Hello,

We build switches for data centres and need a pluggable optical transceiver of the 40G QSFP+ LR4 type: four lanes of 10.3125 Gbit/s each way, over 10 km of duplex single-mode fibre. We will take 100,000 a year.

It plugs into a QSFP+ cage (SFF-8436), 18.65 x 8.8 mm inside. The body in the cage is 18.35 x 8.5 mm and 52.4 mm from shoulder to tip. The stop face lies 4.2 mm from the tip, in a recess at least 10.6 wide and 1.2 deep. Two sprung flaps in the cage's side walls, 5 mm wide and 0.25 thick, catch the module 29.6 mm in front of the stop face and press in with 3 to 5 N each. The card edge is 16.4 x 1.0 mm, has 38 contacts at 0.8 mm, ends 2.5 mm past the stop face and lies 2.25 mm above the underside. The fibre end takes a duplex LC plug (IEC 61754-20).

Our ports stand 19 mm apart and are usually all full, with plug boots 35 mm long in front of them. A technician must still release one module by hand, with the power on. The rack door allows 140 mm overall length. Outside the cage, nothing may hang more than 1.6 mm below the underside. Keep it under 50 g.

Insertion takes up to 60 N, release and withdrawal up to 30 N. A tug on the fibre may load the latch with 125 N. The supply is 3.3 V and 3.5 W at most. The case runs at 0 to 70 °C, with our heat sink riding on its top face. Radio noise must stay within EN 55032 with the module in the faceplate.

The ports must reach us clean, and we need room for a 24 x 14 mm label.

You will have the usual set-up of a module maker: electronics assembly and optical test in house, and suppliers for machining, presswork, casting, plastics, rubber, plating, cable and fasteners.

Regards

---

**What the cage leaves open**

The cage fixes the section, the stop, the latch position and the card edge. We choose the nose, the release, the split of the housing and the heat path. Four loads matter: 60 N pushing the board forward on insertion, 30 N through the handle, 125 N from the fibre into the flaps, and up to 3.5 W leaving through the top face.

Positions below are measured from the stop face, with the fibre end negative.

**Ports in front of the cage**

Fibre stub, optical boxes, board and card edge lie in one line. With the port mouths at −67.3, the boxes end at −36 and leave 38.5 mm to the card edge. Mouths level with the cage shoulder would move everything back by 19.1 mm and leave 19.4 mm, half the room for flexes, chips, a screw and contacts. So the ports stand outside, and the body is 71.5 mm long.

The transmitter and receiver are bought as sealed boxes with LC receptacles. Fibre alignment then happens inside them, and the housing need not be airtight. Only the receptacles are seated, in half-round saddles. Their flanges are trapped by both shells, and the boxes float between soft pads.

**A split that keeps the fibre pull in one piece**

A seam at mid-height would put the plug's catch in the lid, so a tug would cross the seam on its way to the latch. Instead the bottom shell is deep and the top shell is a lid. The seam lies 1.4 mm below the top face, stepping to 2.6 mm at the rear. LC catches and latch shoulders are then in the same casting. Three M1.6 screws close the lid.

Both shells are zinc, plated with nickel over copper. Aluminium would be lighter, but the 50 g limit doesn't require it. Hot-chamber zinc also fills the lid's lips, 0.6 mm thick at their edges, more readily, and machining these pockets 200,000 times a year is slow.

**Releasing one module in a full row**

The nose is 18.4 mm wide, which leaves 0.6 mm between neighbours. Fingers can't reach a swinging bail there, behind 35 mm boots. A straight pull works: a flexible tab whose finger pad starts 37.5 mm in front of the nose. It draws a sheet-metal slider forward by 1.8 mm.

The slider is 301 spring strip, 0.3 mm thick: a bridge over the nose and an arm in a groove on each side. Each arm steps in by 1 mm where the cage's flap drops, and ends in a cam. Pulled forward, the cams lift the flaps flush with the body. At 40° and a friction of 0.3, the flaps resist with 2 x 5 N x tan(40° + 17°) = 15 N, and the arms rub on the shell with 2 x 5 N x 0.3 = 3 N. With 7.5 N from the springs, release takes about 26 N.

A window in each arm runs round a cast block. After 1.8 mm its end meets the block, and further pull withdraws the module. At 30 N each side bears 15 N on 2.0 x 0.3 mm, or 25 MPa.

**Flaps that hold on zinc, not on the slider**

The flaps bear on square shoulders in the bottom shell. The cam's pocket interrupts each shoulder, so a 5 mm flap keeps 2.2 mm of contact: 62.5 N / (2.2 x 0.25 mm) = 114 MPa, against the 132 MPa we allow for zinc.

The shoulder's edge has a lead-out 0.45 mm deep at 30°, to pass the flap over from the cam. The flap rests 0.55 mm inside the square face's edge, and the cam lifts it 0.45 mm outside. A small lug under each arm runs in a slot of the lid and keeps the arm from swinging out.

**Bringing the slider back**

A leaf cut lengthwise from the bridge and turned down would save two parts. The bridge gives it 8.8 mm, and the travel alone would stress such a leaf to 1.5 x 190,000 x 0.3 x 1.8 / 8.8² = 1,990 MPa, twice what the strip takes. So two coil springs lie in channels under the bridge: 1.4 mm outside diameter, 0.25 mm wire, 18 active coils, 9 mm free and 7.8 mm fitted. At about 1.25 N/mm each they give 3 N together at rest and 7.5 N pulled.

Sinking the springs into the nose keeps the bridge low. It stands 1.2 mm below the body's underside, and 1.4 mm with its 0.2 mm of play. A nose 0.2 mm deeper would use up the whole 1.6 mm, and miss it by up to 0.1 mm when the slider also tilts. So only about 0.45 mm of metal lies between the springs and the ports.

**Getting the heat to the top face**

Driver 0.9 W, amplifier 0.5 W, transmitter 1.5 W and receiver 0.5 W make 3.4 W. Insulating silicone pads of 6 W/m K carry it to the lid. Each optical box has about 59 mm² under a pad squeezed to 1.15 mm, so the transmitter's box runs 1.5 W x 1.15 / (0.006 x 59) = 5 K above the case. The driver has 16 mm² under 1.2 mm and runs 11 K above it. A pedestal in the lid brings the metal down to the chips. A third pad, under the boxes, presses them towards the lid.

**Closing the gaps to radio noise**

A conductive silicone wall fills the nose round both receptacles. A 0.6 mm conductive bead lies in a groove along both side seams. Both are squeezed in the direction in which the shells close, so the screws do the work.

**How the pieces are made**

- **Shells:** die cast with draft and rounded pockets. The bottom shell needs slides for its sides and its port mouths, then drilling and tapping.
- **Slider:** progressive die, with bend radii of four thicknesses.
- **Tab:** TPU moulded over the slider's ears and keyed through four holes in each.
- **Springs:** coiled from stainless wire.
- **Gaskets and dust plug:** transfer moulded.
- **Pads and label:** die cut.
- **Board:** eight layers, with a ground plane under each outer layer for the fast pairs.
- **Bought:** optical boxes, chips and screws.

**Order of assembly**

1. Reflow the board, solder on the optics' flexes and put the port gasket on the receptacles.
2. Stick the back pad into the bottom shell and lower the whole group in.
3. Lay the springs in their open channels.
4. Hold the springs back with two pins through the bridge, spread the slider's arms 1.3 mm, and swing it down until the windows close round the blocks.
5. Fit the bead and pads to the lid, close it and drive the screws.
6. Test, label, and cap the ports with the dust plug.

**Check against the brief**

- **Cage, stop, card edge, LC ports:** met in size, but missed for the board's 38 contacts, which the model doesn't have yet. Their artwork has to be worked out: 19 on each face at 0.8 mm, with ground mating first, then power, then the signals. The stop recess is 14 x 1.4 mm. A cam can stand 0.1 to 0.15 mm proud, which uses up the cage's 0.15 mm a side, but its arm yields inward.
- **19 mm spacing:** met, 18.4 mm. If two neighbours and their sliders take up all their play towards each other, the soft cheeks can just touch.
- **1.6 mm below the underside:** met at nominal sizes, 1.2 mm at rest, 1.4 mm with the slider shifted straight down, and under 1.5 mm if it also tilts in its grooves. That leaves 0.1 mm for the tolerances of casting, plating and bends, whose sum has to be worked out. The metal between springs and ports is only about 0.45 mm thick, so its filling and strength have to be proved on cast samples.
- **Release by hand behind 35 mm boots:** met, the pad starts 37.5 mm out; swapping under power is to be tested.
- **140 mm length:** met, 122.9 mm, or 124.7 mm pulled.
- **50 g:** estimated at 42 g, to be weighed.
- **60 N insertion:** met by calculation at the board's boss only, 60 x 1.95 / 3.33 = 35 MPa. The floor round the boss is 0.8 mm thick, but 0.65 mm at the label's recess, which starts 0.15 mm in front of it. Its bending has to be worked out, then tested.
- **30 N release and withdrawal:** 26 N calculated for release; to be tested in a cage.
- **125 N on the latch:** met by calculation, 114 of 132 MPa, only if both flaps share the pull equally. One shoulder carries 132 x 2.2 x 0.25 = 73 N, so the worst sharing has to be worked out.
- **3.5 W:** to be tested. The controller is a small microcontroller of 0.03 W, which brings the chips and optics to 3.43 W. Only 0.07 W is left for losses, so at 1.04 A the supply's path on the board may have no more than 0.065 ohm.
- **70 °C case:** transmitter's box at 75 °C and driver at 81 °C by calculation, to be tested. The driver is 4 K under the 85 °C we allow, but its pad's contact resistance has still to be added. Running at 0 °C is to be tested too.
- **10 km link and EN 55032:** to be tested.
- **Clean ports:** met, the dust plug caps both fibre faces.
- **Label:** met, 27.4 x 15.6 mm.

The weakest point is the release margin. A flap pressing the arm inward may cut the 0.45 mm to about 0.27 mm (estimate), while cam height and pocket may scatter by 0.25 mm at worst. That leaves 0.02 mm, so the lead-out must become deeper or the scatter smaller, and cam and pocket need gauging on first articles. The springs are worked hard, at about 940 MPa pulled against a limit of 990 MPa. Fitting strains them more: the bridge's ovals end at −52.55, so pins over 0.4 mm thick press them past that limit. Unless thinner flat pins serve, the ovals must move back or the springs change. The lid's rim outside the rear bead groove is only 0.48 mm wide, though just 0.45 mm high; cast samples must show that it fills.

design.py (build123d, millimetres) builds the pieces and their assembly, and ends with product, the parts list, where each made piece names the folder of its shop programs. Its other words: bodies: what moves as one, the first standing still; joins: how the copies of a body hold; joints: a tree, each at 0 in the pose drawn; flexible: thin and springy; stops: copies that meet at the end of a range; springs: their two ends; order: each copy with the way it comes from, and how far; show: about six seconds of the product at work; stands: false if it is held, hung or bolted down; mounted: what a wall, door or bench holds; beside: lies by the product; part_of: the larger machine; yearly: how many are made in a year; spec: the ratings, loads, sizes and flows of such a product; turn: leaves its place by turning; tools: tool points with their payload.

FILE: design.py
"""In the pieces, x = 0 is the stop face and z = 0 the heat-sink face; the fibre end points to -x."""
from math import cos, radians, tan

from build123d import *


# Faces that mate with a QSFP+ cage and its connector (SFF-8436)
WIDTH, HEIGHT = 18.35, 8.5
TIP_X, LATCH_X, SHOULDER_X = 4.2, -29.6, -48.2
STOP_W, STOP_DEPTH = 14, 1.4  # recess for the cage's stop tab
CARD_X, CARD_W, CARD_T, CARD_BEVEL = 2.5, 16.4, 1, 0.3
CARD_Z = HEIGHT - 2.25 - CARD_T

# Faces that mate with a duplex LC plug (IEC 61754-20)
PORT, PORT_PITCH, KEYWAY_W, FERRULE_D = 4.69, 6.25, 3.4, 1.25
FRONT_X, CATCH_X, AXIS_Z = -67.3, -65.5, 5
PORT_END_X, STUB_X = CATCH_X + 8.8, CATCH_X + 9.9
PORT_YS = (-PORT_PITCH / 2, PORT_PITCH / 2)  # transmit, receive
ROOF_X, ROOF_Z, LEVER_SLOT_W, PORT_DRAFT = -61, AXIS_Z - PORT / 2, 2.6, 0.6

# Shells
WALL, DRAFT, EDGE_R, CORNER_R, FLOOR_R, PLAY = 0.8, 1, 0.4, 0.5, 0.3, 0.1
SEAM_FRONT_Z, SEAM_REAR_Z, SEAM_STEP_XS = 1.4, 2.6, (-27.8, -24)
WALL_END_X, TONGUE_W = -4, 13.6
NOSE_Z, PLATE_W, PLATE_T, BLOCK_W = 9.3, 16.6, 1, 13.8
RAMP_XS, RAMP_H = (-58, -49), 3.1
NOSE_GROOVE_X, NOSE_GROOVE_W, NOSE_GROOVE_DEPTH = -64.6, 0.8, 0.3
POCKET_Y, POCKET_END_X = 7.8, -26.2
GUIDE_XS, GUIDE_H = (-42.4, -37.3), 2.8  # a block in the window of each slider arm
BEVEL, TIP_BEVEL, BEVEL_ANGLE = 0.25, 0.4, 30  # lead-ins at the ports and saddles, and at the plug-in end
LATCH_BEVEL = 0.45  # lead-out of the latch shoulders, which takes the cage's flaps over from the cams
LABEL_X, LABEL_Z, LABEL_L, LABEL_W, LABEL_T, LABEL_R, LABEL_RIM = -21, HEIGHT - 0.15, 27.4, 15.6, 0.1, 0.8, 0.2
SADDLE_W, SADDLE_END_X, SADDLE_PLAY, SADDLE_ROOF_Z = 11, -52.7, 0.02, 7.3
OPTICS_ROOM_X, OPTICS_ROOM_W, BOARD_ROOM_X, BOARD_ROOM_W, LEDGE_W = -51.4, 14.2, -25.5, 16.15, 15.1
LIP_Z, LIP_T, LIP_WS, BOSS_D, LID_BOSS_D, BOSS_FOOT_D = 4.4, 0.65, (13.9, 15.9), 3.3, 3.5, 5
BOSS_Z, TRACK_ROOM = CARD_Z - PLAY, 0.2  # room for a board 0.1 over size, and for its tracks at the rear wall
PIP_D, PIP_BITE = 0.5, 0.04  # two crush pips press the board's bare edges on their ledges

# Screws, ISO 7046 M1.6: (x, y, z of the head)
THREAD_D, THREAD_PITCH, TAP_DRILL_D, CLEAR_D, HEAD_D, HEAD_RIM = 1.6, 0.35, 1.25, 1.8, 3, 0.3
REAR_SCREW, REAR_SCREW_L = (-5.3, 0, 0.2), 8  # its tip lies open behind the label
NOSE_SCREWS, NOSE_SCREW_L = [(-53.6, y, -1) for y in (-7, 7)], 6
TAP_DEPTH, DRILL_DEPTH = 4.4, 5.6

# Slider; its bends have the radius that spring strip needs
SHEET, STROKE, SLIDE_PLAY = 0.3, 1.8, 0.2
BEND_R, GROOVE_Y = 4 * SHEET, WIDTH / 2 - SHEET - PLAY
ARM_Y, ARM_Z, ARM_H, STEP, STEP_ANGLE = (WIDTH - SHEET) / 2, HEIGHT / 2, 5.3, 1, 40  # y: middle of the strip
STEP_SLOPE = tan(radians(STEP_ANGLE))
BRIDGE_X, BRIDGE_Z, BRIDGE_LIP, BRIDGE_LIP_W = -57, NOSE_Z + PLAY + SHEET / 2, 0.7, 14.6
JOG_X, JOG, JOG_RUN, STEP_X, CAM_X, CAM_W, CAM_TAIL = -57.5, 0.75, 1.2, -34.3, -29.3, 2.4, 1.1
CAM_RISE = STEP + (BEND_R + SHEET / 2) * (1 / cos(radians(STEP_ANGLE)) - 1)  # the round crest lies flush with the body
HEEL_X, LUG_L, LUG_H = LATCH_X - SLIDE_PLAY, 2, 0.75  # a lug under each heel runs in the top shell and holds the arm in
LUG_SLOT_W, LUG_SLOT_Y, LUG_SLOT_DRAFT = 0.8, ARM_Y - STEP - PLAY / 2, 10
EAR_X, EAR_HOLE_X, EAR_HOLE_D, EAR_HOLE_PITCH = -64.4, -61.8, 1.5, 2.3  # four holes key each cheek
WINDOW_XS, WINDOW_H = (GUIDE_XS[0] - SLIDE_PLAY, GUIDE_XS[1] + STROKE), GUIDE_H + 2 * SLIDE_PLAY
SPRING_TAB_X, SPRING_TAB_W, SPRING_TAB_DROP, SPRING_BEND_X, PILOT_L, PILOT_W = -51, 1.4, 0.9, -49.3, 0.5, 0.6
SPRING_WINDOW, SPRING_WINDOW_W = (-48.7, -51.65), 2.2  # long enough to give each tab its pilot
OVAL_X, OVAL_L, OVAL_W = -53.5, 1.9, 1.2  # narrower than the springs; the fitting pins reach through these
SPRING_TAB_PATH = [
    (SPRING_WINDOW[0], BRIDGE_Z), (SPRING_BEND_X, BRIDGE_Z), (SPRING_BEND_X - SPRING_TAB_DROP / STEP_SLOPE, BRIDGE_Z - SPRING_TAB_DROP),
    (SPRING_TAB_X - PILOT_L, BRIDGE_Z - SPRING_TAB_DROP)]
ARM_PATH = [
    (EAR_X, ARM_Y - JOG), (JOG_X - JOG_RUN, ARM_Y - JOG), (JOG_X, ARM_Y),
    (STEP_X, ARM_Y), (STEP_X + STEP / STEP_SLOPE, ARM_Y - STEP),  # the cage's flap drops in here
    (CAM_X, ARM_Y - STEP), (CAM_X + CAM_RISE / STEP_SLOPE, ARM_Y - STEP + CAM_RISE),  # and this cam lifts it out
    (CAM_X + CAM_RISE / STEP_SLOPE + CAM_TAIL, ARM_Y - STEP + CAM_RISE - CAM_TAIL * STEP_SLOPE)]

# Return springs, together about 3 N at rest and 7.5 N pulled, and their channels
SPRING_D, SPRING_WIRE, SPRING_COILS, SPRING_FREE, SPRING_Z = 1.4, 0.25, 18, 9, 8.6
CHANNEL_XS, CHANNEL_W, CHANNEL_Z = (-58.8, -48.9), 1.7, 7.8
SPRING_L = SPRING_TAB_X - CHANNEL_XS[0]

RIM_Y, RIM_Z, RIM_W, RIM_H, RIM_R = 7.75, -1.5, 2.8, 3, 1.2
WAVE_XS, WAVE_H = (-81, -97, -112), 2.6  # foot, crest, foot
LOOP_X, LOOP_R, WEB_X, WEB_T, WEB_R = -117.3, 4.2, -104.8, 1.4, 1
CHEEK_XS, CHEEK_YS, CHEEK_Z, CHEEK_R, CHEEK_BLEND = (-65.6, -58.7), (7.2, 9.2), 8, 0.6, 1.5

# Dust plug
GRIP_L, GRIP_W, GRIP_H, PLUG_PLACE = 4.2, 13.4, 6.2, (-66, -30, 0)
PEG_L, PEG_BORE_DEPTH = 10, 4

# Optics, board and thermal pads
FEEDTHROUGH, LEAD_IN = (1.5, 1.3), 0.2
BARREL_D, BARREL_X, FLANGE_D, FLANGE_XS, SLEEVE_D = 2.9, STUB_X - 4, 4, (-54.6, -53.6), 3.8
BOX_XS, BOX_W, BOX_ZS = (-51, -36), 5.6, (1.95, 6.95)  # only the receptacles are seated; the boxes float between two pads
FLEX_W, FLEX_T, FLEX_Z, FLEX_END_X = 5.4, 0.1, 4.2, -29.6
BOARD_X, BOARD_STEP_X, BOARD_NECK_W, BOARD_W = -32.5, BOARD_ROOM_X + FLOOR_R, 13.4, 15.8
CHIP_X, CONTROLLER_X, CHIP, CHIP_H = -23, -14, 4, 0.85
OPTICS_PAD_X, OPTICS_PAD, OPTICS_PAD_T, BACK_PAD_T = -42, (11, 11.4), 1.5, 1
CHIP_PAD, CHIP_PAD_T, SQUEEZE = (4, 10.5), 1.5, 0.2
PEDESTAL_Z = CARD_Z - CHIP_H - CHIP_PAD_T * (1 - SQUEEZE)

# Shield gaskets, both squeezed the way the shells close
GASKET_X, GASKET_T, GASKET_SLOT_W, GASKET_DRAFT, GASKET_SQUEEZE = -55.9, 1.2, 12, 3, 0.2
BEAD_D, BEAD_GROOVE_W, BEAD_GROOVE_DEPTH, BEAD_BEND_R = 0.6, 0.75, 0.45, 0.8
BEAD_XS, BEAD_JOG_XS, BEAD_YS = (-51.8, WALL_END_X - WALL), (-29.5, -28.3), [(w + BEAD_GROOVE_W) / 2 for w in LIP_WS]


def prism(xs, width, zs, y=0, r=0, taper=0, mode=Mode.ADD):
    """A boss or pocket between two x, from the first z to the second, narrowing by its draft."""
    with BuildSketch(Plane.XY.offset(zs[0])) as plan:
        with Locations((sum(xs) / 2, y)):
            Rectangle(abs(xs[1] - xs[0]), width)
        if r:
            fillet(plan.vertices(), r)
    return extrude(plan.sketch, zs[1] - zs[0], taper=taper, mode=mode)


def pocket(xs, width, zs):
    """A cast pocket with draft, round corners and a fillet round its floor."""
    with BuildPart(mode=Mode.PRIVATE) as core:
        prism(xs, width, zs, r=CORNER_R + FLOOR_R, taper=2 * DRAFT)
        fillet(core.faces().sort_by_distance((sum(xs) / 2, 0, zs[1]))[0].edges(), FLOOR_R)
    add(core.part, mode=Mode.SUBTRACT)


def strip(plane, points, thickness=SHEET, radius=BEND_R + SHEET / 2):
    """The section of bent strip along a middle line."""
    with BuildSketch(plane) as section:
        with BuildLine():
            FilletPolyline(points, radius=radius)
        trace(line_width=thickness)
    return section.sketch


def cut_bevel(plane, corner, ways, size, length):
    """A lead-in across a corner that lies in the plane; ways are the signs of its long and its short leg."""
    u, v = corner
    with BuildSketch(plane) as wedge:
        Polygon(corner, (u + ways[0] * size / tan(radians(BEVEL_ANGLE)), v), (u, v + ways[1] * size), align=None)
    extrude(wedge.sketch, length / 2, both=True, mode=Mode.SUBTRACT)


def cut_saddles(way):
    """Close half-round seats for both receptacles, and the slot for their flanges and the gasket; way leads from their axis into the shell."""
    with BuildSketch(Plane.YZ.offset(PORT_END_X - PLAY)) as seats:
        with Locations([(y, AXIS_Z) for y in PORT_YS]):
            Circle(BARREL_D / 2 + SADDLE_PLAY)
    extrude(seats.sketch, SADDLE_END_X - PORT_END_X + CORNER_R, mode=Mode.SUBTRACT)
    prism((GASKET_X, FLANGE_XS[1]), SADDLE_W - PLAY, (SEAM_FRONT_Z, SADDLE_ROOF_Z), mode=Mode.SUBTRACT)
    for x, outward in ((GASKET_X, -1), (FLANGE_XS[1], 1)):
        cut_bevel(Plane.ZX, (AXIS_Z, x), (way, outward), BEVEL, SADDLE_W - PLAY)


def seam():
    """The step in the seam between the shells, in x and z."""
    return [(SEAM_STEP_XS[0], SEAM_FRONT_Z), (SEAM_STEP_XS[1], SEAM_REAR_Z)]


def bead_path():
    """The middle line of the seam gasket: along one side, across behind the saddle, and back along the other."""
    half = [(BEAD_XS[0], BEAD_YS[0], SEAM_FRONT_Z), *((x, y, SEAM_FRONT_Z) for x, y in zip(BEAD_JOG_XS, BEAD_YS)),
            *((x, BEAD_YS[1], z) for x, z in seam()), (BEAD_XS[1], BEAD_YS[1], SEAM_REAR_Z)]
    return [(x, s * y, z - BEAD_GROOVE_DEPTH + BEAD_D / 2) for s in (-1, 1) for x, y, z in half[::s]]


def gasket_plan(plane, more=0):
    """The wedge-shaped slot for the port gasket in y and z, or the gasket, which is larger all round."""
    height = SADDLE_ROOF_Z - SEAM_FRONT_Z
    with BuildSketch(plane) as plan:
        with Locations((0, SEAM_FRONT_Z + height / 2)):
            Trapezoid(GASKET_SLOT_W + 2 * more, height + 2 * more, 90 - GASKET_DRAFT)
        fillet(plan.vertices() if more else plan.vertices().group_by(Axis.Y)[-1], FLOOR_R + more)
    return plan.sketch


def make_bottom_shell(tapped=True):
    """The label side, with the nose, both LC ports and the latch pockets."""
    floor_z, card_back_z = HEIGHT - WALL, CARD_Z + CARD_T
    with BuildPart() as shell:
        with BuildSketch(Plane.XZ):
            lean = (HEIGHT - SEAM_REAR_Z) * tan(radians(DRAFT))
            Polygon((SHOULDER_X, SEAM_FRONT_Z), *seam(), (WALL_END_X - lean, SEAM_REAR_Z), (WALL_END_X, HEIGHT), (SHOULDER_X, HEIGHT), align=None)
        extrude(amount=WIDTH / 2, both=True)
        fillet(shell.edges().filter_by(Axis.X).group_by(Axis.Z)[-1], EDGE_R)
        cut_bevel(Plane.XZ, (WALL_END_X, HEIGHT), (-1, -1), BEVEL, WIDTH)
        for xs, width, low_z, r in (((PORT_END_X, SHOULDER_X), 2 * GROOVE_Y, SEAM_FRONT_Z, BEND_R - PLAY), ((FRONT_X, PORT_END_X), PLATE_W, NOSE_Z - PLATE_T, EDGE_R)):
            with BuildSketch(Plane.YZ.offset(xs[0])) as section:
                with Locations((0, (low_z + NOSE_Z) / 2)):
                    Rectangle(width, NOSE_Z - low_z)
                fillet(section.vertices().group_by(Axis.Y)[-1], r)
            extrude(amount=xs[1] - xs[0])
        prism((FRONT_X, PORT_END_X), BLOCK_W, (SEAM_FRONT_Z, NOSE_Z - PLATE_T))
        prism((WALL_END_X - WALL, CARD_X), TONGUE_W, (floor_z, HEIGHT), r=CORNER_R)
        cut_bevel(Plane.XZ, (CARD_X, HEIGHT), (-1, -1), TIP_BEVEL, WIDTH)

        # LC ports: a bevelled square mouth with a keyway, open behind the catch
        for y in PORT_YS:
            with BuildSketch(Plane.YZ.offset(FRONT_X)):
                with Locations((y, AXIS_Z)):
                    RectangleRounded(PORT + 2 * BEVEL, PORT + 2 * BEVEL, FLOOR_R + BEVEL)
            extrude(amount=2 * BEVEL, taper=BEVEL_ANGLE, mode=Mode.SUBTRACT)
            with BuildSketch(Plane.YZ.offset(FRONT_X)):
                with Locations((y, AXIS_Z)):
                    RectangleRounded(PORT, PORT, FLOOR_R)
                    Rectangle(KEYWAY_W, AXIS_Z, align=(Align.CENTER, Align.MAX))
            extrude(amount=CATCH_X - FRONT_X, mode=Mode.SUBTRACT)
            with BuildSketch(Plane.YZ.offset(CATCH_X)) as bay:
                depth = ROOF_Z + PORT - SEAM_FRONT_Z
                with Locations((y, SEAM_FRONT_Z + depth / 2)):
                    Trapezoid(PORT + 2 * depth * tan(radians(PORT_DRAFT)), depth, 90 - PORT_DRAFT)
                fillet(bay.vertices().group_by(Axis.Y)[-1], FLOOR_R)
            extrude(amount=PORT_END_X - CATCH_X, mode=Mode.SUBTRACT)
        prism((ROOF_X, PORT_END_X + WALL), SADDLE_W, (SEAM_FRONT_Z, ROOF_Z + PLAY), mode=Mode.SUBTRACT)

        # Rooms for the optics and the board
        prism((PORT_END_X - PLAY, SADDLE_END_X + WALL), SADDLE_W + PLAY, (SEAM_FRONT_Z, AXIS_Z), taper=DRAFT, mode=Mode.SUBTRACT)
        pocket((SADDLE_END_X, BOX_XS[1]), SADDLE_W + 3 * PLAY, (SEAM_FRONT_Z, SADDLE_ROOF_Z))
        pocket((OPTICS_ROOM_X, CHIP_X), OPTICS_ROOM_W, (SEAM_FRONT_Z, SADDLE_ROOF_Z))
        pocket((SHOULDER_X, CHIP_X), OPTICS_ROOM_W, (SEAM_FRONT_Z, floor_z))
        pocket((BOARD_ROOM_X, WALL_END_X - WALL), LEDGE_W, (SEAM_FRONT_Z, floor_z))
        prism((BOARD_ROOM_X, 0), BOARD_ROOM_W, (SEAM_FRONT_Z, card_back_z), r=CORNER_R, taper=DRAFT, mode=Mode.SUBTRACT)
        prism((WALL_END_X - 2 * WALL, 0), LEDGE_W - CORNER_R, (card_back_z, card_back_z + TRACK_ROOM), mode=Mode.SUBTRACT)
        cut_saddles(1)
        extrude(gasket_plan(Plane.YZ.offset(GASKET_X)), GASKET_T + PLAY, mode=Mode.SUBTRACT)
        with BuildSketch(Plane.XY.offset(floor_z)):
            with Locations(REAR_SCREW[:2]):
                Circle(BOSS_D / 2)
        extrude(amount=BOSS_Z - floor_z, taper=DRAFT)

        # Side grooves for the slider's arms; the deep pocket ends in the latch shoulder, and the block stops the pull
        rail_z, cam_zs = ARM_Z + ARM_H / 2 + SLIDE_PLAY, (ARM_Z - CAM_W / 2 - SLIDE_PLAY, ARM_Z + CAM_W / 2 + SLIDE_PLAY)
        for side in (-1, 1):
            for xs, floor_y, zs in (((SHOULDER_X, LATCH_X), GROOVE_Y, (SEAM_FRONT_Z, rail_z)),
                                    ((GUIDE_XS[1], LATCH_X), POCKET_Y, (SEAM_FRONT_Z, rail_z)),
                                    ((LATCH_X, POCKET_END_X), POCKET_Y, cam_zs)):
                prism(xs, WIDTH, zs, side * (floor_y + WIDTH / 2), mode=Mode.SUBTRACT)
            with BuildSketch(Plane.XZ.offset(-side * GROOVE_Y)):
                with Locations((sum(GUIDE_XS) / 2, ARM_Z)):
                    RectangleRounded(GUIDE_XS[1] - GUIDE_XS[0], GUIDE_H, EDGE_R)
            extrude(amount=WIDTH / 2 - GROOVE_Y, dir=(0, side, 0))
            cut_bevel(Plane.XY.offset((SEAM_FRONT_Z + rail_z) / 2), (LATCH_X, side * WIDTH / 2), (1, -side), LATCH_BEVEL, rail_z - SEAM_FRONT_Z)

        # Spring channels, whose front walls seat the springs, nose grooves and label recess
        for y in PORT_YS:
            prism(CHANNEL_XS, CHANNEL_W, (CHANNEL_Z, NOSE_Z), y, mode=Mode.SUBTRACT)
            prism((NOSE_GROOVE_X, SPRING_TAB_X), NOSE_GROOVE_W, (NOSE_Z - NOSE_GROOVE_DEPTH, NOSE_Z), y, FLOOR_R, mode=Mode.SUBTRACT)
        reach = LABEL_L / 2 + LABEL_RIM
        prism((LABEL_X - reach, LABEL_X + reach), LABEL_W + 2 * LABEL_RIM, (LABEL_Z, HEIGHT), r=LABEL_R + LABEL_RIM, mode=Mode.SUBTRACT)

        if tapped:
            with Locations(REAR_SCREW[:2]):
                Hole(THREAD_D / 2)
            with Locations([Location((x, y, SEAM_FRONT_Z)) for x, y, _ in NOSE_SCREWS]):
                Cylinder(THREAD_D / 2, TAP_DEPTH, align=(Align.CENTER, Align.CENTER, Align.MIN), mode=Mode.SUBTRACT)
                Cylinder(TAP_DRILL_D / 2, DRILL_DEPTH, align=(Align.CENTER, Align.CENTER, Align.MIN), mode=Mode.SUBTRACT)
    return shell.part

def make_top_shell():
    """The heat-sink side: a lid with the nose ramp, the stop face and the pedestal for the chips."""
    with BuildPart() as shell:
        with BuildSketch(Plane.XZ):
            Polygon((RAMP_XS[0], -RAMP_H), (RAMP_XS[0] + WALL, -RAMP_H), (RAMP_XS[1], 0), (TIP_X, 0), (TIP_X, SEAM_REAR_Z),
                    *seam()[::-1], (RAMP_XS[0], SEAM_FRONT_Z), align=None)
        extrude(amount=WIDTH / 2, both=True)
        prism((RAMP_XS[0], TIP_X), WIDTH, (SEAM_REAR_Z, -RAMP_H), r=CORNER_R, taper=DRAFT / 2, mode=Mode.INTERSECT)
        fillet(shell.faces().filter_by(Axis.Z).filter_by(lambda f: abs(f.center().Z) < PLAY).edges().filter_by(Axis.X), EDGE_R)
        prism((0, TIP_X + WALL), STOP_W, (0, STOP_DEPTH), r=CORNER_R, mode=Mode.SUBTRACT)
        for x in (0, TIP_X):
            cut_bevel(Plane.XZ, (x, 0), (-1, 1), TIP_BEVEL if x else BEVEL, WIDTH if x else STOP_W - 2 * CORNER_R)

        # The groove for the seam gasket, and the slots for the slider's lugs
        with BuildPart(mode=Mode.PRIVATE) as groove:
            with BuildSketch(Plane.XZ.shift_origin((0, 0, -BEAD_GROOVE_DEPTH))):
                Polygon((FRONT_X, SEAM_FRONT_Z), *seam(), (0, SEAM_REAR_Z), (0, HEIGHT), (FRONT_X, HEIGHT), align=None)
            extrude(amount=WIDTH, both=True)
            plan = [(x, y) for x, y, _ in bead_path() if x not in SEAM_STEP_XS]
            extrude(strip(Plane.XY, plan, BEAD_GROOVE_W, BEAD_BEND_R), HEIGHT, both=True, mode=Mode.INTERSECT)
        add(groove.part, mode=Mode.SUBTRACT)
        for side in (-1, 1):
            prism((HEEL_X - LUG_L - STROKE - SLIDE_PLAY, HEEL_X + FLOOR_R), LUG_SLOT_W, (SEAM_FRONT_Z, SEAM_FRONT_Z - LUG_H), side * LUG_SLOT_Y,
                  taper=LUG_SLOT_DRAFT, mode=Mode.SUBTRACT)

        # Lips that overlap the seam and stiffen the lid; only the rear ones reach the board, along its bare edges
        prism((BOX_XS[0] + WALL, SEAM_STEP_XS[1] + WALL), LIP_WS[0], (SEAM_FRONT_Z, LIP_Z), r=FLOOR_R, taper=DRAFT)
        prism((SEAM_STEP_XS[1], WALL_END_X), LIP_WS[1], (SEAM_REAR_Z, BOSS_Z), r=FLOOR_R, taper=DRAFT)
        pocket((BOX_XS[0], CHIP_X + CHIP), LIP_WS[0] - 2 * LIP_T, (CARD_Z, WALL))
        pocket((SEAM_STEP_XS[1] + WALL, WALL_END_X - WALL), LIP_WS[1] - 2 * LIP_T, (CARD_Z, WALL))
        prism((SEAM_STEP_XS[0], CHIP_X + CHIP / 2), WIDTH, (LIP_Z, BOSS_Z), mode=Mode.SUBTRACT)
        prism((WALL_END_X - 2 * WALL, 0), LEDGE_W - CORNER_R, (BOSS_Z - TRACK_ROOM, BOSS_Z), mode=Mode.SUBTRACT)
        with Locations((REAR_SCREW[0] - WALL, 0, BOSS_Z)), GridLocations(0, LIP_WS[1] - LIP_T, 1, 2):
            Cone(PIP_D / 2, PIP_D / 4, PLAY + PIP_BITE, align=(Align.CENTER, Align.CENTER, Align.MIN))

        # Chip pedestal, screw boss, port roof with slots for the plugs' levers, and receptacle saddles
        prism((CHIP_X - CHIP_PAD[0] / 2 - PLAY, CHIP_X + CHIP_PAD[0] / 2 + PLAY), CHIP_PAD[1] + 2 * PLAY, (WALL, PEDESTAL_Z), r=CORNER_R, taper=DRAFT)
        for diameter, top_z in ((BOSS_FOOT_D, 2 * WALL), (LID_BOSS_D, BOSS_Z)):
            with BuildSketch(Plane.XY.offset(WALL)):
                with Locations(REAR_SCREW[:2]):
                    Circle(diameter / 2)
            extrude(amount=top_z - WALL, taper=DRAFT)
        prism((ROOF_X + PLAY, GASKET_X), SADDLE_W - 2 * PLAY, (SEAM_FRONT_Z, ROOF_Z))
        for y in PORT_YS:
            prism((ROOF_X, PORT_END_X + PLAY), LEVER_SLOT_W, (SEAM_FRONT_Z, ROOF_Z), y, mode=Mode.SUBTRACT)
        prism((PORT_END_X + PLAY, SADDLE_END_X), SADDLE_W - 2 * PLAY, (SEAM_FRONT_Z, AXIS_Z - SADDLE_PLAY), taper=DRAFT)
        cut_saddles(-1)

        # Countersunk seats for the screws
        for x, y, z in (REAR_SCREW, *NOSE_SCREWS):
            with BuildSketch(Plane.XZ.shift_origin((x, 0, z)).offset(-y)):
                seat_r = (HEAD_D + PLAY) / 2
                cone_end = HEAD_RIM + (HEAD_D - CLEAR_D) / 2
                Polygon((0, -RAMP_H), (seat_r, -RAMP_H), (seat_r, HEAD_RIM - PLAY / 2), (CLEAR_D / 2, cone_end), (CLEAR_D / 2, CARD_Z), (0, CARD_Z), align=None)
            revolve(axis=Axis((x, y, 0), (0, 0, 1)), mode=Mode.SUBTRACT)
    return shell.part


def make_slider():
    """A bridge with two spring tabs, and two arms that end in the cams which lift the cage's flaps."""
    arm_zs = (ARM_Z - ARM_H / 2, ARM_Z + ARM_H / 2)
    side = Plane((0, ARM_Y + SHEET / 2, ARM_Z), x_dir=(1, 0, 0), z_dir=(0, -1, 0))  # an arm's outer face, looking in
    with BuildPart() as slider:
        extrude(strip(Plane.XY.offset(arm_zs[0]), ARM_PATH), ARM_H)
        for zs in ((arm_zs[0], ARM_Z - CAM_W / 2), (ARM_Z + CAM_W / 2, arm_zs[1])):
            prism((HEEL_X, 0), WIDTH, zs, ARM_Y, mode=Mode.SUBTRACT)
        prism((HEEL_X - LUG_L, HEEL_X), SHEET, (arm_zs[0] - LUG_H, arm_zs[0]), ARM_Y - STEP)
        with BuildSketch(side):
            with Locations((EAR_HOLE_X, 0)), GridLocations(EAR_HOLE_PITCH, EAR_HOLE_PITCH, 2, 2):
                Circle(EAR_HOLE_D / 2)
            with Locations((sum(WINDOW_XS) / 2, 0)):
                RectangleRounded(WINDOW_XS[1] - WINDOW_XS[0], WINDOW_H, EDGE_R)
        extrude(amount=2 * STEP, mode=Mode.SUBTRACT)

        # The bridge, whose legs rest against the shell's shoulder
        extrude(strip(Plane.YZ.offset(BRIDGE_X), [(0, BRIDGE_Z), (ARM_Y, BRIDGE_Z), (ARM_Y, ARM_Z)]), SHOULDER_X - BRIDGE_X)
        bridge_zs = (BRIDGE_Z - SHEET / 2, BRIDGE_Z + SHEET / 2)
        prism((BRIDGE_X - BRIDGE_LIP, BRIDGE_X), BRIDGE_LIP_W / 2, bridge_zs, BRIDGE_LIP_W / 4)
        prism(SPRING_WINDOW, SPRING_WINDOW_W, bridge_zs, PORT_YS[1], mode=Mode.SUBTRACT)
        prism((SPRING_WINDOW[1] - PILOT_L, SPRING_WINDOW[1]), SPRING_TAB_W, bridge_zs, PORT_YS[1], mode=Mode.SUBTRACT)
        with BuildSketch(Plane.XY.offset(bridge_zs[0])):
            with Locations((OVAL_X, PORT_YS[1])):
                SlotOverall(OVAL_L, OVAL_W)
        extrude(amount=SHEET, mode=Mode.SUBTRACT)

        # The spring tab steps down to the spring's axis: its shoulders bear on the end coil, its pilot stands in the bore
        for width, end_x in ((SPRING_TAB_W, SPRING_TAB_X), (PILOT_W, SPRING_TAB_X - PILOT_L)):
            path = [*SPRING_TAB_PATH[:-1], (end_x, BRIDGE_Z - SPRING_TAB_DROP)]
            extrude(strip(Plane.XZ.offset(-PORT_YS[1]), path), width / 2, both=True)
        mirror(about=Plane.XZ)
    return slider.part


def wave(start_x, end_x, rise=0):
    """The pull tab's middle line in x and z: straight, over one wave of four arcs, straight."""
    foot, crest, toe = [Vector(x, RIM_Z + rise + h) for x, h in zip(WAVE_XS, (0, WAVE_H, 0))]
    with BuildLine() as line:
        run = Line((start_x, foot.Y), foot)
        for point in ((foot + crest) / 2, crest, (crest + toe) / 2, toe):
            run = TangentArc(run @ 1, point, tangent=run % 1)
        Line(toe, (end_x, toe.Y))
    return line.line


def below_wave(start_x, end_x, floor_z, rise=0):
    """The side view of all that lies between the middle line and a floor."""
    with BuildSketch(Plane.XZ) as view:
        with BuildLine():
            add(wave(start_x, end_x, rise))
            Polyline((end_x, RIM_Z + rise), (end_x, floor_z), (start_x, floor_z), (start_x, RIM_Z + rise))
        make_face()
    return view.sketch


def make_cheek():
    """The flat root of one arm, with a blend into the arm's top."""
    foot_z, blend_z = RIM_Z - RIM_H / 2 - PLAY, RIM_Z + RIM_H / 2 - 2 * PLAY
    lean = (CHEEK_Z - ARM_Z) * tan(radians(2 * DRAFT))
    with BuildPart() as cheek:
        with BuildSketch(Plane.XZ) as view:
            Polygon((CHEEK_XS[0] - CHEEK_BLEND - 2 * RIM_R, RIM_Z), (CHEEK_XS[0], foot_z), (CHEEK_XS[1] - lean, foot_z), (CHEEK_XS[1], ARM_Z),
                    (CHEEK_XS[1] - lean, CHEEK_Z), (CHEEK_XS[0] + lean, CHEEK_Z), (CHEEK_XS[0], blend_z), align=None)
            fillet(view.vertices().sort_by_distance((CHEEK_XS[0], blend_z))[0], CHEEK_BLEND)
            fillet(view.vertices().sort_by(Axis.X)[0], CHEEK_R + PLAY)
            fillet(view.vertices().group_by(Axis.Y)[-1] + view.vertices().group_by(Axis.Y)[0], RIM_R)
        extrude(amount=-WIDTH)
        prism((WEB_X, SHOULDER_X), CHEEK_YS[1] - CHEEK_YS[0], (foot_z, CHEEK_Z), sum(CHEEK_YS) / 2, taper=PORT_DRAFT, mode=Mode.INTERSECT)
        fillet(cheek.faces().sort_by(SortBy.AREA)[-2:].edges(), CHEEK_R)
    return cheek.part


def make_pull_tab(moulded_over=True):
    """A loop with a finger pad, moulded by its two cheeks over the slider's ears; the origin lies between the ears."""
    root_x = CHEEK_XS[1] - 2 * CHEEK_R
    with BuildPart() as tab:
        extrude(below_wave(root_x, LOOP_X, -HEIGHT, WEB_T / 2), RIM_Y, both=True)
        extrude(below_wave(root_x, LOOP_X, -HEIGHT, -WEB_T / 2), RIM_Y, both=True, mode=Mode.SUBTRACT)
        with BuildSketch() as plan:
            with Locations((LOOP_X, 0)):
                Rectangle(WEB_X + WEB_R - LOOP_X, 2 * RIM_Y, align=(Align.MIN, Align.CENTER))
            fillet(plan.vertices().group_by(Axis.X)[0], LOOP_R)
            with Locations((WEB_X, 0)):
                RectangleRounded(RIM_Y, 2 * (RIM_Y + PLAY) - RIM_W, WEB_R, align=(Align.MIN, Align.CENTER), mode=Mode.SUBTRACT)
        extrude(amount=HEIGHT, both=True, mode=Mode.INTERSECT)

        with BuildLine() as path:
            add(Plane.XZ.offset(-RIM_Y) * wave(root_x, LOOP_X + LOOP_R))
            TangentArc((LOOP_X + LOOP_R, RIM_Y, RIM_Z), (LOOP_X, RIM_Y - LOOP_R, RIM_Z), tangent=(-1, 0, 0))
            Line((LOOP_X, RIM_Y - LOOP_R, RIM_Z), (LOOP_X, 0, RIM_Z))
            mirror(about=Plane.XZ)
        with BuildSketch(Plane.YZ.offset(root_x)):
            with Locations((RIM_Y, RIM_Z)):
                RectangleRounded(RIM_W, RIM_H, RIM_R)
        sweep(path=path.wire())

        mirror(add(make_cheek()), Plane.XZ)
        if moulded_over:
            add(make_slider(), mode=Mode.SUBTRACT)
    return Part([Pos(-EAR_HOLE_X, 0, -ARM_Z) * tab.solid()])


def make_spring():
    with BuildPart() as spring:
        with BuildSketch():
            Circle(SPRING_D / 2)
            Circle(SPRING_D / 2 - SPRING_WIRE, mode=Mode.SUBTRACT)
        extrude(amount=SPRING_L)
    return spring.part


def board_plan():
    with BuildSketch() as plan:
        half = [(BOARD_X, BOARD_NECK_W), (BOARD_STEP_X, BOARD_NECK_W), (BOARD_STEP_X, BOARD_W),
                (WALL_END_X, BOARD_W), (WALL_END_X + WALL, CARD_W), (CARD_X, CARD_W)]
        Polygon(*((x, -s * width / 2) for s in (1, -1) for x, width in half[::s]), align=None)
        fillet(plan.vertices(), CORNER_R)
        with Locations(REAR_SCREW[:2]):
            Circle(BOSS_D / 2, mode=Mode.SUBTRACT)
    return plan.sketch


def make_board():
    """Chip side up; it lies turned over in the shell, so that the chips face the heat-sink side."""
    with BuildPart() as board:
        with BuildSketch(Plane.XZ) as view:
            Polygon((BOARD_X, 0), (CARD_X, 0), (CARD_X, CARD_T), (BOARD_X, CARD_T), align=None)
            chamfer(view.vertices().group_by(Axis.X)[-1], CARD_BEVEL)
        extrude(amount=CARD_W, both=True)
        extrude(board_plan(), CARD_T, mode=Mode.INTERSECT)
    return board.part


def make_chip():
    with BuildPart() as chip:
        prism((-CHIP / 2, CHIP / 2), CHIP, (0, CHIP_H))
    return chip.part


def make_optics():
    """A sealed transmitter or receiver box with its LC receptacle; one flex tail carries the lanes, the other their monitors."""
    with BuildPart() as unit:
        prism(BOX_XS, BOX_W, BOX_ZS, r=CORNER_R)
        with BuildSketch(Plane.XY.offset(AXIS_Z)):
            sleeve_x = SADDLE_END_X + CORNER_R
            Polygon((STUB_X, 0), (BOX_XS[0], 0), (BOX_XS[0], SLEEVE_D / 2), (sleeve_x, SLEEVE_D / 2), (sleeve_x, BARREL_D / 2),
                    (FLANGE_XS[1], BARREL_D / 2), (FLANGE_XS[1], FLANGE_D / 2), (FLANGE_XS[0], FLANGE_D / 2), (FLANGE_XS[0], BARREL_D / 2),
                    (BARREL_X + LEAD_IN, BARREL_D / 2), (BARREL_X, BARREL_D / 2 - LEAD_IN), (BARREL_X, FERRULE_D / 2 + LEAD_IN),
                    (BARREL_X + LEAD_IN, FERRULE_D / 2), (STUB_X, FERRULE_D / 2), align=None)
        revolve(axis=Axis((0, 0, AXIS_Z), (1, 0, 0)))
        prism((BOX_XS[1], BOX_XS[1] + FEEDTHROUGH[0]), FLEX_W, (FLEX_Z, FLEX_Z + FEEDTHROUGH[1]))
        for way, root_z, land_z, ramp_x in ((-1, FLEX_Z, CARD_Z, BOARD_X), (1, FLEX_Z + FEEDTHROUGH[1], CARD_Z + CARD_T, BOARD_X - 1)):
            path = [(BOX_XS[1], root_z), (ramp_x - WALL, root_z), (ramp_x + WALL, land_z), (FLEX_END_X, land_z)]
            extrude(strip(Plane.XZ, [(x, z + way * FLEX_T / 2) for x, z in path], FLEX_T, CORNER_R), FLEX_W / 2, both=True)
    return unit.part


def make_port_gasket():
    """A conductive wall round both receptacles; it slips in with their flanges, and swells against them as the shells close."""
    with BuildPart() as gasket:
        extrude(gasket_plan(Plane.XY, GASKET_SQUEEZE), GASKET_T)
        fillet(gasket.faces().sort_by(Axis.Z)[0].edges(), FLOOR_R)
        with Locations([(y, AXIS_Z) for y in PORT_YS]):
            Hole((BARREL_D - GASKET_SQUEEZE) / 2)
    return gasket.part


def make_seam_gasket():
    """A conductive bead that closes both side seams."""
    with BuildPart() as gasket:
        with BuildLine() as path:
            FilletPolyline(bead_path(), radius=BEAD_BEND_R)
        with BuildSketch(Plane(bead_path()[0], z_dir=(1, 0, 0))):
            Circle(BEAD_D / 2)
        sweep(path=path.wire())
    return gasket.part


def make_dust_plug():
    """A grip with two pegs, 0.1 tight in the LC ports, whose bores cap the receptacles; the origin lies on the grip's end."""
    with BuildPart() as plug:
        prism((-GRIP_H / 2, GRIP_H / 2), GRIP_W, (0, GRIP_L), r=WALL)
        fillet(plug.faces().sort_by(Axis.Z)[0].edges(), CORNER_R)
        for y in PORT_YS:
            prism((-(PORT + PLAY) / 2, (PORT + PLAY) / 2), PORT + PLAY, (GRIP_L, GRIP_L + PEG_L), y, CORNER_R)
        chamfer(plug.edges().group_by(Axis.Z)[-1], FLOOR_R)
        with Locations([(0, y, GRIP_L + PEG_L) for y in PORT_YS]):
            Hole((BARREL_D - PLAY) / 2, PEG_BORE_DEPTH)
    return plug.part


def make_sheet(size, thickness, r):
    with BuildPart() as sheet:
        with BuildSketch():
            RectangleRounded(*size, r)
        extrude(amount=thickness)
    return sheet.part


def make_optics_pad():
    return make_sheet(OPTICS_PAD, OPTICS_PAD_T, CORNER_R)


def make_back_pad():
    return make_sheet(OPTICS_PAD, BACK_PAD_T, CORNER_R)


def make_chip_pad():
    return make_sheet(CHIP_PAD, CHIP_PAD_T, CORNER_R)


def make_label():
    return make_sheet((LABEL_L, LABEL_W), LABEL_T, LABEL_R)


def make_screw(length):
    """Countersunk, with a cross recess; the origin is the top of the head."""
    with BuildPart() as screw:
        with BuildSketch(Plane.XZ):
            Polygon((0, 0), (0, -length), (THREAD_D / 2, -length), (THREAD_D / 2, -HEAD_RIM - (HEAD_D - THREAD_D) / 2),
                    (HEAD_D / 2, -HEAD_RIM), (HEAD_D / 2, 0), align=None)
        revolve()
        with BuildSketch():  # the recess has no taper
            Rectangle(THREAD_D, EDGE_R)
            Rectangle(EDGE_R, THREAD_D)
        extrude(amount=-2 * HEAD_RIM, mode=Mode.SUBTRACT)
    return screw.part


def at(x=0, y=0, z=0):
    return [x, y, z + RAMP_H]


if __name__ == "__main__":
    over = (180, 0, 0)
    spring, chip, optics, nose_screw = make_spring(), make_chip(), make_optics(), make_screw(NOSE_SCREW_L)
    assembly = Compound(children=[
        Location(at()) * make_bottom_shell(),  # Bottom shell-1
        Location(at()) * make_top_shell(),  # Top shell-1
        Location(at()) * make_slider(),  # Latch slider-1
        Location(at(EAR_HOLE_X, 0, ARM_Z)) * make_pull_tab(),  # Pull tab-1
        *[Location(at(CHANNEL_XS[0], y, SPRING_Z), (0, 90, 0)) * spring for y in PORT_YS],  # Return spring
        Location(at(z=CARD_Z + CARD_T), over) * make_board(),  # Circuit board-1
        Location(at(CHIP_X, PORT_YS[0], CARD_Z), over) * chip,  # Laser driver-1
        Location(at(CHIP_X, PORT_YS[1], CARD_Z), over) * chip,  # Limiting amplifier-1
        Location(at(CONTROLLER_X, 0, CARD_Z), over) * chip,  # Controller-1
        Location(at(y=PORT_YS[0])) * optics,  # Transmitter-1
        Location(at(y=PORT_YS[1])) * optics,  # Receiver-1
        Location(at(GASKET_X), (0, 90, 90)) * make_port_gasket(),  # Port gasket-1
        Location(at()) * make_seam_gasket(),  # Seam gasket-1
        Location(at(OPTICS_PAD_X, 0, WALL)) * make_optics_pad(),  # Optics thermal pad-1
        Location(at(OPTICS_PAD_X, 0, HEIGHT - WALL), over) * make_back_pad(),  # Back thermal pad-1
        Location(at(CHIP_X, 0, PEDESTAL_Z)) * make_chip_pad(),  # Chip thermal pad-1
        Location(at(LABEL_X, 0, LABEL_Z)) * make_label(),  # Label-1
        Location(at(*REAR_SCREW), over) * make_screw(REAR_SCREW_L),  # Rear screw-1
        *[Location(at(*place), over) * nose_screw for place in NOSE_SCREWS],  # Nose screw
        Location(PLUG_PLACE) * make_dust_plug(),  # Dust plug-1
    ])

def bought_screw(length):
    return {"bought": f"countersunk screw ISO 7046 M1.6x{length}, cross recess, stainless, with a nylon locking patch",
            "material": "stainless steel 304", "finish": "stainless steel",
            "threads": [{"male": True, "d": THREAD_D, "pitch": THREAD_PITCH, "from": [0, 0, -1], "to": [0, 0, -length]}]}


UP, DOWN = [0, 0, 1], [0, 0, -1]
product = {
    "name": "40G QSFP+ LR4 optical transceiver",
    "yearly": 100000,
    "pieces": {
        "Bottom shell": {"folder": "bottom_shell", "material": "zinc", "finish": "nickel"},
        "Top shell": {"folder": "top_shell", "material": "zinc", "finish": "nickel"},
        "Latch slider": {"folder": "latch_slider", "material": "stainless spring steel 301", "finish": "stainless steel", "flexible": True},
        "Pull tab": {"folder": "pull_tab", "material": "TPU", "finish": "#1470b4 plastic"},
        "Return spring": {"folder": "return_spring", "material": "stainless spring steel 301", "finish": "stainless steel"},
        "Circuit board": {"folder": "circuit_board", "material": "FR4", "finish": "green"},  # low-loss laminate
        "Port gasket": {"folder": "port_gasket", "material": "silicone", "finish": "dark grey rubber"},  # nickel-graphite filled
        "Seam gasket": {"folder": "seam_gasket", "material": "silicone", "finish": "dark grey rubber"},  # nickel-graphite filled
        # The pads are soft, insulating gap filler, ceramic filled to 6 W/m K
        "Optics thermal pad": {"folder": "optics_pad", "material": "silicone", "finish": "light grey rubber"},
        "Back thermal pad": {"folder": "back_pad", "material": "silicone", "finish": "light grey rubber"},
        "Chip thermal pad": {"folder": "chip_pad", "material": "silicone", "finish": "light grey rubber"},
        "Dust plug": {"folder": "dust_plug", "material": "silicone", "finish": "black rubber"},
        "Label": {"folder": "label", "material": "PET", "finish": "#e2e4f4 plastic"},
        "Laser driver": {"bought": "quad 10G laser driver chip, DC coupled, with its own bias sources, QFN-32 4 x 4, 3.3 V 0.9 W", "finish": "black plastic", "grams": 0.04},
        "Limiting amplifier": {"bought": "quad 10G limiting amplifier chip, QFN-32 4 x 4, 3.3 V 0.5 W", "finish": "black plastic", "grams": 0.04},
        "Controller": {"bought": "microcontroller with flash, I2C and analogue inputs for the optics' monitors, QFN-32 4 x 4, 3.3 V 0.03 W", "finish": "black plastic", "grams": 0.04},
        "Transmitter": {"bought": "4 x 10G CWDM laser TOSA with four monitor diodes, thermistor, isolated LC receptacle, ferrule stub and two flexes, 3.3 V 1.5 W",
                        "finish": "gold", "grams": 3},
        "Receiver": {"bought": "4 x 10G CWDM photodiode ROSA with four level outputs, isolated LC receptacle, ferrule stub and two flexes, 3.3 V 0.5 W",
                     "finish": "gold", "grams": 3},
        "Rear screw": bought_screw(REAR_SCREW_L),
        "Nose screw": bought_screw(NOSE_SCREW_L),
    },
    "bodies": {"module": ["Bottom shell-1"], "latch": ["Latch slider-1", "Pull tab-1"]},
    "joins": [
        ["Pull tab-1", "Latch slider-1", "overmould"],
        ["Label-1", "Bottom shell-1", "glue"],
        # The pads cling by their own tack
        *[[pad, "Top shell-1", "glue"] for pad in ("Optics thermal pad-1", "Chip thermal pad-1")],
        ["Back thermal pad-1", "Bottom shell-1", "glue"],
        # Of the optics only the flex tails are soldered; the shells hold their receptacles
        *[[part, "Circuit board-1", "solder"] for part in ("Laser driver-1", "Limiting amplifier-1", "Controller-1", "Transmitter-1", "Receiver-1")],
    ],
    "joints": [{"name": "release", "type": "slide", "on": "module", "moves": "latch", "at": at(SPRING_TAB_X, 0, ARM_Z), "axis": [-1, 0, 0], "range": [0, STROKE]}],
    "stops": [{"joint": "release", "at": end, "between": ["Latch slider-1", "Bottom shell-1"]} for end in (0, STROKE)],
    "springs": [{"copy": f"Return spring-{n}", "from": ["module", at(CHANNEL_XS[0], y, SPRING_Z)], "to": ["latch", at(SPRING_TAB_X, y, SPRING_Z)]}
                for n, y in enumerate(PORT_YS, 1)],
    "order": [
        {"put": ["Bottom shell-1"]},
        {"put": ["Back thermal pad-1"], "from": DOWN, "travel": 10},
        {"group": "engine", "steps": [
            {"put": ["Circuit board-1"]},
            {"put": ["Laser driver-1", "Limiting amplifier-1", "Controller-1"], "from": DOWN, "travel": 5},
            {"put": ["Transmitter-1", "Receiver-1"], "from": [-1, 0, 0], "travel": 10},
            {"put": ["Port gasket-1"], "from": [-1, 0, 0], "travel": 8}]},
        {"put": ["@engine"], "from": DOWN, "travel": 15},
        # The pull tab is moulded in place on the slider's ears
        {"group": "latch", "steps": [{"put": ["Latch slider-1"]}, {"put": ["Pull tab-1"], "from": [-1, 0, 0], "travel": 10}]},
        {"put": ["Return spring-1", "Return spring-2"], "from": UP, "travel": 5},  # laid free in the open channels
        # Two pins through the ovals hold the springs back; the slider comes in tilted, its arms held 1.3 outward, and swings down
        {"put": ["@latch"], "turn": {"at": at(CHEEK_XS[1], 0, CHEEK_Z), "axis": [0, -1, 0], "angle": 8}, "path": [[-42, 0, 0]]},
        {"group": "lid", "steps": [
            {"put": ["Top shell-1"]},
            {"put": ["Seam gasket-1", "Optics thermal pad-1", "Chip thermal pad-1"], "from": UP, "travel": 8}]},
        {"put": ["@lid"], "from": DOWN, "travel": 15},
        {"put": ["Rear screw-1", "Nose screw-1", "Nose screw-2"], "from": DOWN, "travel": 12},
        {"put": ["Label-1"], "from": UP, "travel": 5},
        {"put": ["Dust plug-1"], "from": UP, "travel": 20},
    ],
    "show": [{"move": {"release": end}, "seconds": 1.5} for end in (STROKE, 0, STROKE, 0)],
    # Nothing is bolted: the host's cage holds both shells, between its stop tab and its two flaps
    "stands": False, "mounted": ["Bottom shell-1"], "beside": ["Dust plug-1"], "part_of": "network switch",
    "spec": {
        "mates": [["Top shell-1", "QSFP module"], ["Bottom shell-1", "LC adapter"]],
        "swap": {"pull": [-1, 0, 0], "grip": "Pull tab-1", "release": "release", "tools": False},
        "volts": 3.3, "watts": 3.5, "grams": 42, "size": [123, 19, 13],
        "loads": [{"joint": "release", "newtons": 30},  # withdrawal
                  {"on": "Circuit board-1", "newtons": 60, "way": [-1, 0, 0], "at": at(CARD_X, 0, CARD_Z + CARD_T / 2)},  # insertion
                  {"on": "Bottom shell-1", "newtons": 125, "way": [1, 0, 0], "at": at(LATCH_X, GROOVE_Y, SEAM_REAR_Z)}],  # a flap holds against a pull on the fibre
    },
}
